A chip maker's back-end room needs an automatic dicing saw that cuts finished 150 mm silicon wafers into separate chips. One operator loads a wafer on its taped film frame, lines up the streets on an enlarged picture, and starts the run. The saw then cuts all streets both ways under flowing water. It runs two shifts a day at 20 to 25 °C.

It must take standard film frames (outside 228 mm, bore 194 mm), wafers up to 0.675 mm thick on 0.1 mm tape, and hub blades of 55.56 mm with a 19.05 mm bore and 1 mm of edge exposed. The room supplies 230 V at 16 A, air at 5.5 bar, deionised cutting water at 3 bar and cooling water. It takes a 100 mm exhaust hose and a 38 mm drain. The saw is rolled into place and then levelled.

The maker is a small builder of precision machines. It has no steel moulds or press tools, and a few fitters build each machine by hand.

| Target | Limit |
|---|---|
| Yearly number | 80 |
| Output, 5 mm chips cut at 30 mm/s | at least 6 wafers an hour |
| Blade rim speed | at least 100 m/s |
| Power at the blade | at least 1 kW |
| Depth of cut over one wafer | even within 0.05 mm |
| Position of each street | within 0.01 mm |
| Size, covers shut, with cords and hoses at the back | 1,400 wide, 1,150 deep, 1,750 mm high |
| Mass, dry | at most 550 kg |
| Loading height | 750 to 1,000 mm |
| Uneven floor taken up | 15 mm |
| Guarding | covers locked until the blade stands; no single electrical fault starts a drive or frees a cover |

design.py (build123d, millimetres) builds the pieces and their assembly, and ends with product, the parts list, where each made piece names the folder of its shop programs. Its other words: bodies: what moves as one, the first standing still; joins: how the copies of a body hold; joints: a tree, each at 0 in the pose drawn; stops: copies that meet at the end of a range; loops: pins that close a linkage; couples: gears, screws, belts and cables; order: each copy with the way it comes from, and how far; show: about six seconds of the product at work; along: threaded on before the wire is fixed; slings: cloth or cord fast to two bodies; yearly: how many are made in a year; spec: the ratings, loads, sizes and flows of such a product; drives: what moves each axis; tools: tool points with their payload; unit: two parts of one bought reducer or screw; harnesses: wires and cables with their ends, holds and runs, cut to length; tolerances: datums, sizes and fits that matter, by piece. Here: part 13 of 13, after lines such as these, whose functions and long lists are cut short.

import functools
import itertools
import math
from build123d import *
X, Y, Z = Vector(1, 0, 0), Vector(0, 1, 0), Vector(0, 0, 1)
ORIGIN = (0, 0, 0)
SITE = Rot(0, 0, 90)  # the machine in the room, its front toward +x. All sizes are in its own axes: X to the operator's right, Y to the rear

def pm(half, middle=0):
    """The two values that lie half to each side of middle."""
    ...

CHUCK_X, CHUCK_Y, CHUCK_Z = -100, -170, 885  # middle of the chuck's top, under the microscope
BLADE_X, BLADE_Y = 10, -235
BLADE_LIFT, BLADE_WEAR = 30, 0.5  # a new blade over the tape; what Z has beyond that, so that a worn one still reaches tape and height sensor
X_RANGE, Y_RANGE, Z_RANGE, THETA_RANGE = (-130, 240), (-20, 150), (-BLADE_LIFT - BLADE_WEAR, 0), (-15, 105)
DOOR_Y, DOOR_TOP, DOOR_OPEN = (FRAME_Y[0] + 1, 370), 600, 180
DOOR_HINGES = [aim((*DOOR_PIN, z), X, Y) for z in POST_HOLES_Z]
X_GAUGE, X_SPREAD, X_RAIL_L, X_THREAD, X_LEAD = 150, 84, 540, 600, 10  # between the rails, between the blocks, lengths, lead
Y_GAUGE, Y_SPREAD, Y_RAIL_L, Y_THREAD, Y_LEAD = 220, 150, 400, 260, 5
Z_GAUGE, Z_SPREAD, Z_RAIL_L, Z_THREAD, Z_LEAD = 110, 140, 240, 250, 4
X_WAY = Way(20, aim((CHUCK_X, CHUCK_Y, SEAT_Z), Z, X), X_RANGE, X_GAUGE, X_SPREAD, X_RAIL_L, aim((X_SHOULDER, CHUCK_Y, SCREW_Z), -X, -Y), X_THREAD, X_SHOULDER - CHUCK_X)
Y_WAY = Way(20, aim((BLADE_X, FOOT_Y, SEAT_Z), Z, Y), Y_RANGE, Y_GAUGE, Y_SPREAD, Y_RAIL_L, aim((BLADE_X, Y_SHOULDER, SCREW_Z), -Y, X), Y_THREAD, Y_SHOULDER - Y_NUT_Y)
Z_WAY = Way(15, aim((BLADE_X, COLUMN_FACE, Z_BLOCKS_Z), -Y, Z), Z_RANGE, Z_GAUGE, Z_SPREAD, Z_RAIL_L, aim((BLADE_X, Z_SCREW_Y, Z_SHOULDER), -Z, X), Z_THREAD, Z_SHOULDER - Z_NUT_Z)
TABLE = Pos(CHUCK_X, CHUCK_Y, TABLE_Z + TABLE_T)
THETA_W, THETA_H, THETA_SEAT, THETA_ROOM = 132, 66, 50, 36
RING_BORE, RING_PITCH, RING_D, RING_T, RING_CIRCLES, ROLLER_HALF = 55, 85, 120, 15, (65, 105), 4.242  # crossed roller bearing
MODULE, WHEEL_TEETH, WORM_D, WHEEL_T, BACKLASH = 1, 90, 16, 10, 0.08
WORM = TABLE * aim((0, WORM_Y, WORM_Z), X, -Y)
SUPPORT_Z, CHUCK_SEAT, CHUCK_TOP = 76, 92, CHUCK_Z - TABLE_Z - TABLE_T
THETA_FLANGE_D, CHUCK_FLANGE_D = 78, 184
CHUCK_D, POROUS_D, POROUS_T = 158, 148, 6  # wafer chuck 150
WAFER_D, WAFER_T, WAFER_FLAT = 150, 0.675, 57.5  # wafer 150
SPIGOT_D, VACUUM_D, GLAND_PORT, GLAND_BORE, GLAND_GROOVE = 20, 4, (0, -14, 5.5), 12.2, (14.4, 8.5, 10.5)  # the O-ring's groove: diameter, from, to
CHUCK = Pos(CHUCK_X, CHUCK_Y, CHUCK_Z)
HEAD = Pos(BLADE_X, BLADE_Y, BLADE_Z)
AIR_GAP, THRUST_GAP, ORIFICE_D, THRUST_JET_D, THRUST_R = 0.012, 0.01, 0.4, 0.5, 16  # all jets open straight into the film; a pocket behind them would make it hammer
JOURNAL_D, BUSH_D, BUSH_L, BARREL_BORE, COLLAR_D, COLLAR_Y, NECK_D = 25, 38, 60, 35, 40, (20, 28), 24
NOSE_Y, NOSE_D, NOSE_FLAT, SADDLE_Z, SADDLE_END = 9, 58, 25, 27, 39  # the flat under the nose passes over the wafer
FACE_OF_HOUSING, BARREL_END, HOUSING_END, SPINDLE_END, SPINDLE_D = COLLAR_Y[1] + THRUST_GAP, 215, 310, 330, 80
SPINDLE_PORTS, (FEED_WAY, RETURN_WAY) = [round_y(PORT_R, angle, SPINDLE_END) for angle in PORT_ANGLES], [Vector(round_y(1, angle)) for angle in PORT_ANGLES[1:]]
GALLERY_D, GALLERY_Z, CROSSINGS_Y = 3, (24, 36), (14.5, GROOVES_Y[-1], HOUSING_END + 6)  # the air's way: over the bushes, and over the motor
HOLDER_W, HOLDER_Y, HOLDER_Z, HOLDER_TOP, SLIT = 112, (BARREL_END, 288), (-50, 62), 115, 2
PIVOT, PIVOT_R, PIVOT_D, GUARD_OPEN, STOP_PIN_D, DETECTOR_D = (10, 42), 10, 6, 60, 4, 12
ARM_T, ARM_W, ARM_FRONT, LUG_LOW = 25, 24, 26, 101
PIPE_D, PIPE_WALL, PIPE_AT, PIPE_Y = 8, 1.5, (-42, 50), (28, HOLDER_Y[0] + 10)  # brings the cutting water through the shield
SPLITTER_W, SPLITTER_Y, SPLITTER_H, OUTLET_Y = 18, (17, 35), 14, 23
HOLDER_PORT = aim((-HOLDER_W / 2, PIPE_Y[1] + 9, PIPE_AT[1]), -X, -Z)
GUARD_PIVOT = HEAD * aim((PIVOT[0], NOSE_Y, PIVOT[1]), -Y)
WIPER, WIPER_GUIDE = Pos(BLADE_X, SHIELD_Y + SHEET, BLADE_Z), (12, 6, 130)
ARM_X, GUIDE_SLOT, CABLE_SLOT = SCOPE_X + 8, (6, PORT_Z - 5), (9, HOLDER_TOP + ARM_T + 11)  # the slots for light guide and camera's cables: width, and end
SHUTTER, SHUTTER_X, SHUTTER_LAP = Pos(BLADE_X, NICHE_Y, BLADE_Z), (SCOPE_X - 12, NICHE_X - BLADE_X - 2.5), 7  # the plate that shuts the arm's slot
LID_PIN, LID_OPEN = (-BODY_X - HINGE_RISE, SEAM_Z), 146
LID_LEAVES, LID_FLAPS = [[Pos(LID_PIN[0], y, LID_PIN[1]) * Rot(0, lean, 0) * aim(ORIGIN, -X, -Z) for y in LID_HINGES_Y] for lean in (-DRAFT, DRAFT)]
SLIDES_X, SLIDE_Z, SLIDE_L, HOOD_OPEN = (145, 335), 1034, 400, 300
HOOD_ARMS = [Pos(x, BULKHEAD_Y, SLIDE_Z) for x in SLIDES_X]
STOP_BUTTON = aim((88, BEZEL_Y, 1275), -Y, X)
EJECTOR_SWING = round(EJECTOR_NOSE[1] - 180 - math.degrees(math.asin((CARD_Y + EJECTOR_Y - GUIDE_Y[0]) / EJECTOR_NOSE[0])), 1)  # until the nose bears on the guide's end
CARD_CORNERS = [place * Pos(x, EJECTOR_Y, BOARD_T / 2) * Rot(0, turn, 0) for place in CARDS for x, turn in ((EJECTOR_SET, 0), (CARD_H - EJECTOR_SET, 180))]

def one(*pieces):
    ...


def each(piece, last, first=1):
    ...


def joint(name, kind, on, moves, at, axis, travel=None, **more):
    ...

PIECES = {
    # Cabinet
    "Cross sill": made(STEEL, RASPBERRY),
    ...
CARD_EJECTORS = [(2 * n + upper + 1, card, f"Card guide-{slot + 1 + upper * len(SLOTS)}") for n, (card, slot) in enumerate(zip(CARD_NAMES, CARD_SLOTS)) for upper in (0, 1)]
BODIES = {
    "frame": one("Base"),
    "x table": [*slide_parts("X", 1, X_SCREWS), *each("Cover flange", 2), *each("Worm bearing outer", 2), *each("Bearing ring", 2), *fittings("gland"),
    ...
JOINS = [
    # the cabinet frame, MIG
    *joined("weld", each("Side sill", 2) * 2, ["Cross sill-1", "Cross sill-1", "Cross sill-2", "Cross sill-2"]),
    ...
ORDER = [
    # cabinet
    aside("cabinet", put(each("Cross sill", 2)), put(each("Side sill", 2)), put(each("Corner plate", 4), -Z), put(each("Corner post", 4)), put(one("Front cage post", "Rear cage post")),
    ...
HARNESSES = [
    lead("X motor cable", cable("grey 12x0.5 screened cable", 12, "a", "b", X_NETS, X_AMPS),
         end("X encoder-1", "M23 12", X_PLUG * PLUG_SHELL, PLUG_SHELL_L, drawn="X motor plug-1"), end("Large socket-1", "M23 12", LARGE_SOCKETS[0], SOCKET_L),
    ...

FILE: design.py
STROKE = pm(WAFER_D / 2, BLADE_X - CHUCK_X)  # a cutting stroke, inside the film frame


def ground(seat, face, within=0.005):
    """A piece whose face is held close to its seat; each is given by a point on it."""
    return {"general": "ISO 2768-fH", "datums": [seat], "features": [{"at": face, "place": within, "ra": 0.4}]}


def sited(entry):
    """An entry of the product, with its points and directions turned from the machine's axes to the room's."""
    if isinstance(entry, dict):
        return {key: sited(value) for key, value in entry.items()}
    if not isinstance(entry, (list, tuple, Vector)):
        return entry
    if len(tuple(entry)) == 3 and all(isinstance(value, (int, float)) for value in entry):
        return [round(value, 6) + 0 for value in (SITE * Pos(*entry)).position]
    return [sited(value) for value in entry]


product = {
    "name": "Wafer dicing saw",
    "yearly": 80,
    "pieces": {name: piece if "bought" in piece else {"folder": name.lower().replace(" ", "_"), **piece} for name, piece in PIECES.items()},
    "bodies": BODIES,
    "joins": JOINS,
    "joints": sited([
        joint("x axis", "slide", "frame", "x table", X_WAY.slide.position, X, X_RANGE),
        joint("theta", "hinge", "x table", "chuck", TABLE.position, Z, THETA_RANGE),
        joint("y axis", "slide", "frame", "column", Y_WAY.slide.position, Y, Y_RANGE),
        joint("z axis", "slide", "column", "head", Z_WAY.slide.position, Z, Z_RANGE),
        joint("spindle", "hinge", "head", "spindle", HEAD.position, -Y),
        joint("wiper", "slide", "frame", "wiper", WIPER.position, Z, Z_RANGE),
        joint("shutter", "slide", "frame", "shutter", SHUTTER.position + (ARM_X, 0, HOLDER_TOP), Z, Z_RANGE),
        joint("x screw", "hinge", "frame", "x screw", X_WAY.screw.position, -X),
        joint("y screw", "hinge", "frame", "y screw", Y_WAY.screw.position, -Y),
        joint("z screw", "hinge", "column", "z screw", Z_WAY.screw.position, -Z),
        joint("worm", "hinge", "x table", "worm", WORM.position, X),
        joint("guard", "hinge", "head", "guard", GUARD_PIVOT.position, -Y, (0, GUARD_OPEN), holds_by=one("Guard washer", "Guard flap")),
        joint("lid", "hinge", "frame", "lid", LID_LEAVES[0].position, -Y, (0, LID_OPEN), holds_by="hand"),
        joint("hood", "slide", "frame", "hood", HOOD_ARMS[0].position, -Y, (0, HOOD_OPEN), holds_by=one("Slide rail", "Slide runner")),  # the slides' detent holds it shut, and so does the lock
        joint("door", "hinge", "frame", "door", DOOR_HINGES[0].position, Z, (0, DOOR_OPEN), holds_by="hand"),  # it swings freely, and the magnetic catch keeps it shut
        joint("stop button", "slide", "frame", "stop button", STOP_BUTTON.position, Y, (0, 5), holds_by=one("Stop body", "Stop head")),
        # the spring pin drags in the card's hole. The range is the lever's with its card plugged in: beyond it the card comes out
        *[joint(f"ejector {n}", "hinge", "frame", f"ejector {n}", corner.position, -Plane(corner).z_dir, (0, EJECTOR_SWING), holds_by=[f"Ejector pin-{n}", card])
          for (n, card, _), corner in zip(CARD_EJECTORS, CARD_CORNERS)],
    ]),
    "stops": [
        *[{"joint": f"{axis.lower()} axis", "at": at, "between": [f"{axis} block-{1 + 2 * k}", f"Stop buffer-{2 * n + k + 1}"]}
          for n, (axis, travel) in enumerate(zip("XYZ", (X_RANGE, Y_RANGE, Z_RANGE))) for k, at in enumerate(travel)],
        {"joint": "guard", "at": 0, "between": one("Guard flap", "Fixed guard")},
        {"joint": "guard", "at": GUARD_OPEN, "between": one("Guard flap", "Stop pin")},
        {"joint": "lid", "at": 0, "between": one("Lid", "Lid seal")},
        {"joint": "lid", "at": LID_OPEN, "between": one("Lid", "Lid bumper")},
        {"joint": "door", "at": 0, "between": one("Side door", "Door catch")},
        *[{"joint": "door", "at": DOOR_OPEN, "between": ["Side door-1", bumper]} for bumper in each("Door bumper", 2)],
        *[{"joint": f"ejector {n}", "at": at, "between": [f"Card ejector-{n}", other]} for n, *others in CARD_EJECTORS for at, other in zip((0, EJECTOR_SWING), others)],
    ],
    "couples": [
        *[{"follows": f"{axis.lower()} screw", "drive": f"{axis.lower()} axis", "ratio": 360 / lead, "between": one(f"{axis} screw", f"{axis} nut"), "unit": True}
          for axis, lead in zip("XYZ", (X_LEAD, Y_LEAD, Z_LEAD))],
        {"follows": "worm", "drive": "theta", "ratio": WHEEL_TEETH, "between": one("Worm", "Worm wheel")},
    ],
    "loops": sited([{"between": ["head", plate], "type": "slot", "along": Y, "at": at, "axis": X}  # barrel and arm slide through their plates, and carry them up and down
              for plate, at in (("wiper", WIPER.position), ("shutter", SHUTTER.position + (ARM_X, 0, HOLDER_TOP + ARM_T / 2)))]),
    "slings": [*[[name, "frame", "x table"] for name in one("Left bellows", "Right bellows", "X chain")],  # pleated cloth and link chains, screwed fast at both ends
               *[[name, "frame", "column"] for name in one("Slot bellows", "Y chain")]],
    "drives": [  # ball screws at 90%, the worm at 35%, steppers at half their holding torque
        {"joint": "x axis", "by": one("X motor", "X motor shaft"), "rated": 330, "peak": 400, "speed": 300, "brake": False},  # the servo card gives 5 A at most
        {"joint": "y axis", "by": one("Y motor", "Y motor shaft"), "rated": 650, "peak": 1300, "speed": 100, "brake": False},
        {"joint": "z axis", "by": one("Z motor", "Z motor shaft"), "rated": 1200, "peak": 2400, "speed": 30, "brake": True},
        {"joint": "theta", "by": one("Theta motor", "Theta motor shaft"), "rated": 8, "peak": 16, "speed": 60, "brake": False},
        {"joint": "spindle", "by": one("Stator core", "Spindle rotor"), "rated": 0.29, "peak": 0.45, "speed": 210000, "brake": False},
    ],
    "tools": sited([{"on": "Porous plate-1", "at": CHUCK.position, "payload_kg": 1}, {"on": "Blade flange-1", "at": HEAD.position, "payload_kg": 0.05}]),
    # Supplies and loads
    # 230 V 16 A: cord, isolator, breaker, on-off switch, contactor, transformer, inverter (7 A); all 2.5 mm2.
    #   Behind the 6 A control breaker, on 0.75 mm2: the 5 V and 24 V supplies, the lamp box (0.7 A), by the contactor's third pole and the safety relay's two contacts the 36 V supply, and by the stop button its coil.
    #   The stop button also feeds the on-off switch's holding coil: both drop out, and nothing comes back when it is released until the green button is pressed.
    # Inverter, 3 x 200 V 4.5 A at 667 Hz: spindle winding, by the motors' loom and the Y chain. The main logic card gives it speed and start.
    #   It reports at speed, stopped and ready. Its top frequency is set to 583 Hz, 35000 rpm, until the shaft's first critical speed is measured.
    # Guards: each lock has two contacts, closed only while its cover is shut and locked, on the safety relay's two channels. If one opens, the relay takes both torque-off inputs from the inverter
    #   and the mains from the 36 V supply, and the Z brake falls in. The power logic card only asks to unlock: the relay feeds the locks' coils once its outputs are off
    #   and the standstill monitor finds no voltage on the spindle's winding, which it reports by two self-testing outputs, each on its own input.
    # 36 V 9.7 A: servo card to the X motor (4.2 A, and 31 V at full feed); stepper cards to the Y, Z and theta motors (2.8, 3 and 1.7 A a phase).
    #   Braking lifts the bus, and the bridges stand 55 V. These cards feed encoder and scale with 5 V.
    # 24 V 14.6 A: power logic card to four valves (0.4 A each), the Z brake (0.25 A) and the safety relay with standstill monitor and locks (0.7 A); four fans (0.7 A); by the video card the monitor (1.3 A); each way has its fuse.
    #   Inputs: both locks by the safety relay, two pressure switches, two flow switches, vacuum switch, height sensor, breakage detector, four home sensors.
    # 5 V 40 A: backplane and logic cards. The video card gives the camera its 12 V.
    # Light: lamp box, light guide through the Y chain, lamp port, half mirror, objective, wafer, and back up to the camera.
    # Air 5.5 bar: air unit, tee, spindle bearings (40 L/min), and on from the thrust plate to the lens shroud (24 L/min); air manifold with its switch, and by the needle valves to ejector valve, blow-off valve and air gun.
    # Vacuum -0.7 bar: porous plate, theta shaft, gland, X chain, water trap, vacuum manifold with switches and gauge, hold valve, ejector. Trap and ejector are piped to the floor drain.
    # Cutting water 3 bar, 2 L/min: flow switch (set to 1.7), water valve, regulator, flow meter with its needle, Y chain, spindle holder, pipe, splitter, two throttles, three nozzles, pan, drain.
    # Cooling water 1.5 L/min: Y chain, jacket, and back by its flow switch (set to 1.2). A leak on the base leaves by the deck spout, one at the unions behind the splash wall.
    "harnesses": sited(HARNESSES),
    "tolerances": {  # ground faces: the stack under the wafer, and the spindle's thrust gap
        "Theta housing": ground((-55, -20, 0), (RING_D / 2 - 2, 0, THETA_SEAT)),
        "Theta shaft": ground((THETA_FLANGE_D / 2 - 3, 0, THETA_SEAT + RING_T), (THETA_FLANGE_D / 2 - 3, 0, SUPPORT_Z)),
        "Chuck support": ground((25, 25, SUPPORT_Z), (50, 50, CHUCK_SEAT)),
        "Chuck body": ground((50, 50, CHUCK_SEAT), ((CHUCK_D + POROUS_D) / 4, 0, CHUCK_TOP)),
        "Porous plate": ground(Z * -POROUS_T, ORIGIN),
        "Thrust plate": ground((NOSE_D / 2 - 2, FACE_OF_HOUSING, 0), (COLLAR_D / 2 - 1, COLLAR_Y[0] - THRUST_GAP, 0), 0.003),
    },
    "order": sited(ORDER),
    "show": [
        {"move": {"lid": LID_OPEN, "hood": HOOD_OPEN, "door": 90, "x axis": X_RANGE[0]}, "seconds": 1.2},
        {"move": {"x axis": STROKE[0], "y axis": 25}, "seconds": 0.6},
        {"move": {"z axis": -BLADE_LIFT, "spindle": 1080}, "seconds": 1},
        {"move": {"x axis": STROKE[1], "spindle": 2520}, "seconds": 1.4, "steady": True},
        {"move": {"z axis": 0, "spindle": 3600}, "seconds": 1},
        {"move": {"x axis": STROKE[0], "y axis": 105, "theta": 90, "spindle": 5040}, "seconds": 1.5},
        {"move": {"z axis": -BLADE_LIFT, "spindle": 6120}, "seconds": 1},
        {"move": {"x axis": STROKE[1], "spindle": 7560}, "seconds": 1.4, "steady": True},
        {"move": {"z axis": 0}, "seconds": 1},
        {"move": {"x axis": 0, "y axis": 0, "theta": 0, "lid": 0, "hood": 0, "door": 0}, "seconds": 1.5},
    ],
    "spec": {
        "grams": 480000,
        "wafer": 150, "rpm": 35000, "volts": 230, "watts": 2500, "bar": 5.5, "range_c": [20, 25], "meets": ["water"],
        "wetted": one("Pan", "Water cover", "Chuck support", "Chuck body", "Porous plate", "Shield", "Bulkhead", "Spindle housing", "Front nozzle", "Side nozzle"),
        "mates": sited([["Chuck body-1", "wafer chuck 150", CHUCK.position, Z], ["Film frame-1", "film frame 150"], ["Blade flange-1", "blade spindle", HEAD.position, -Y], ["Blade-1", "hub blade"]]),
        "flows": sited([
            {"of": "water", "bar": 3, "in": (HEAD * HOLDER_PORT * Pos(0, 0, -6)).position, "out": HEAD.position + (PIPE_AT[0] - 3, OUTLET_Y, PIPE_AT[1]), "bore": 4},
            {"of": "water", "bar": 3, "in": HEAD.position + SPINDLE_PORTS[1] - Y * 6, "out": HEAD.position + SPINDLE_PORTS[2] - Y * 6, "bore": 2},
            {"of": "air", "bar": 5.5, "in": HEAD.position + SPINDLE_PORTS[0] - Y * 6, "out": HEAD.position + (0, CROSSINGS_Y[0], GALLERY_Z[0]), "bore": 2},
            {"of": "air", "bar": -0.7, "in": CHUCK.position - Z * (POROUS_T + 1), "out": TABLE.position + GLAND_PORT + Y * 6, "bore": 2},
        ]),
    },
}
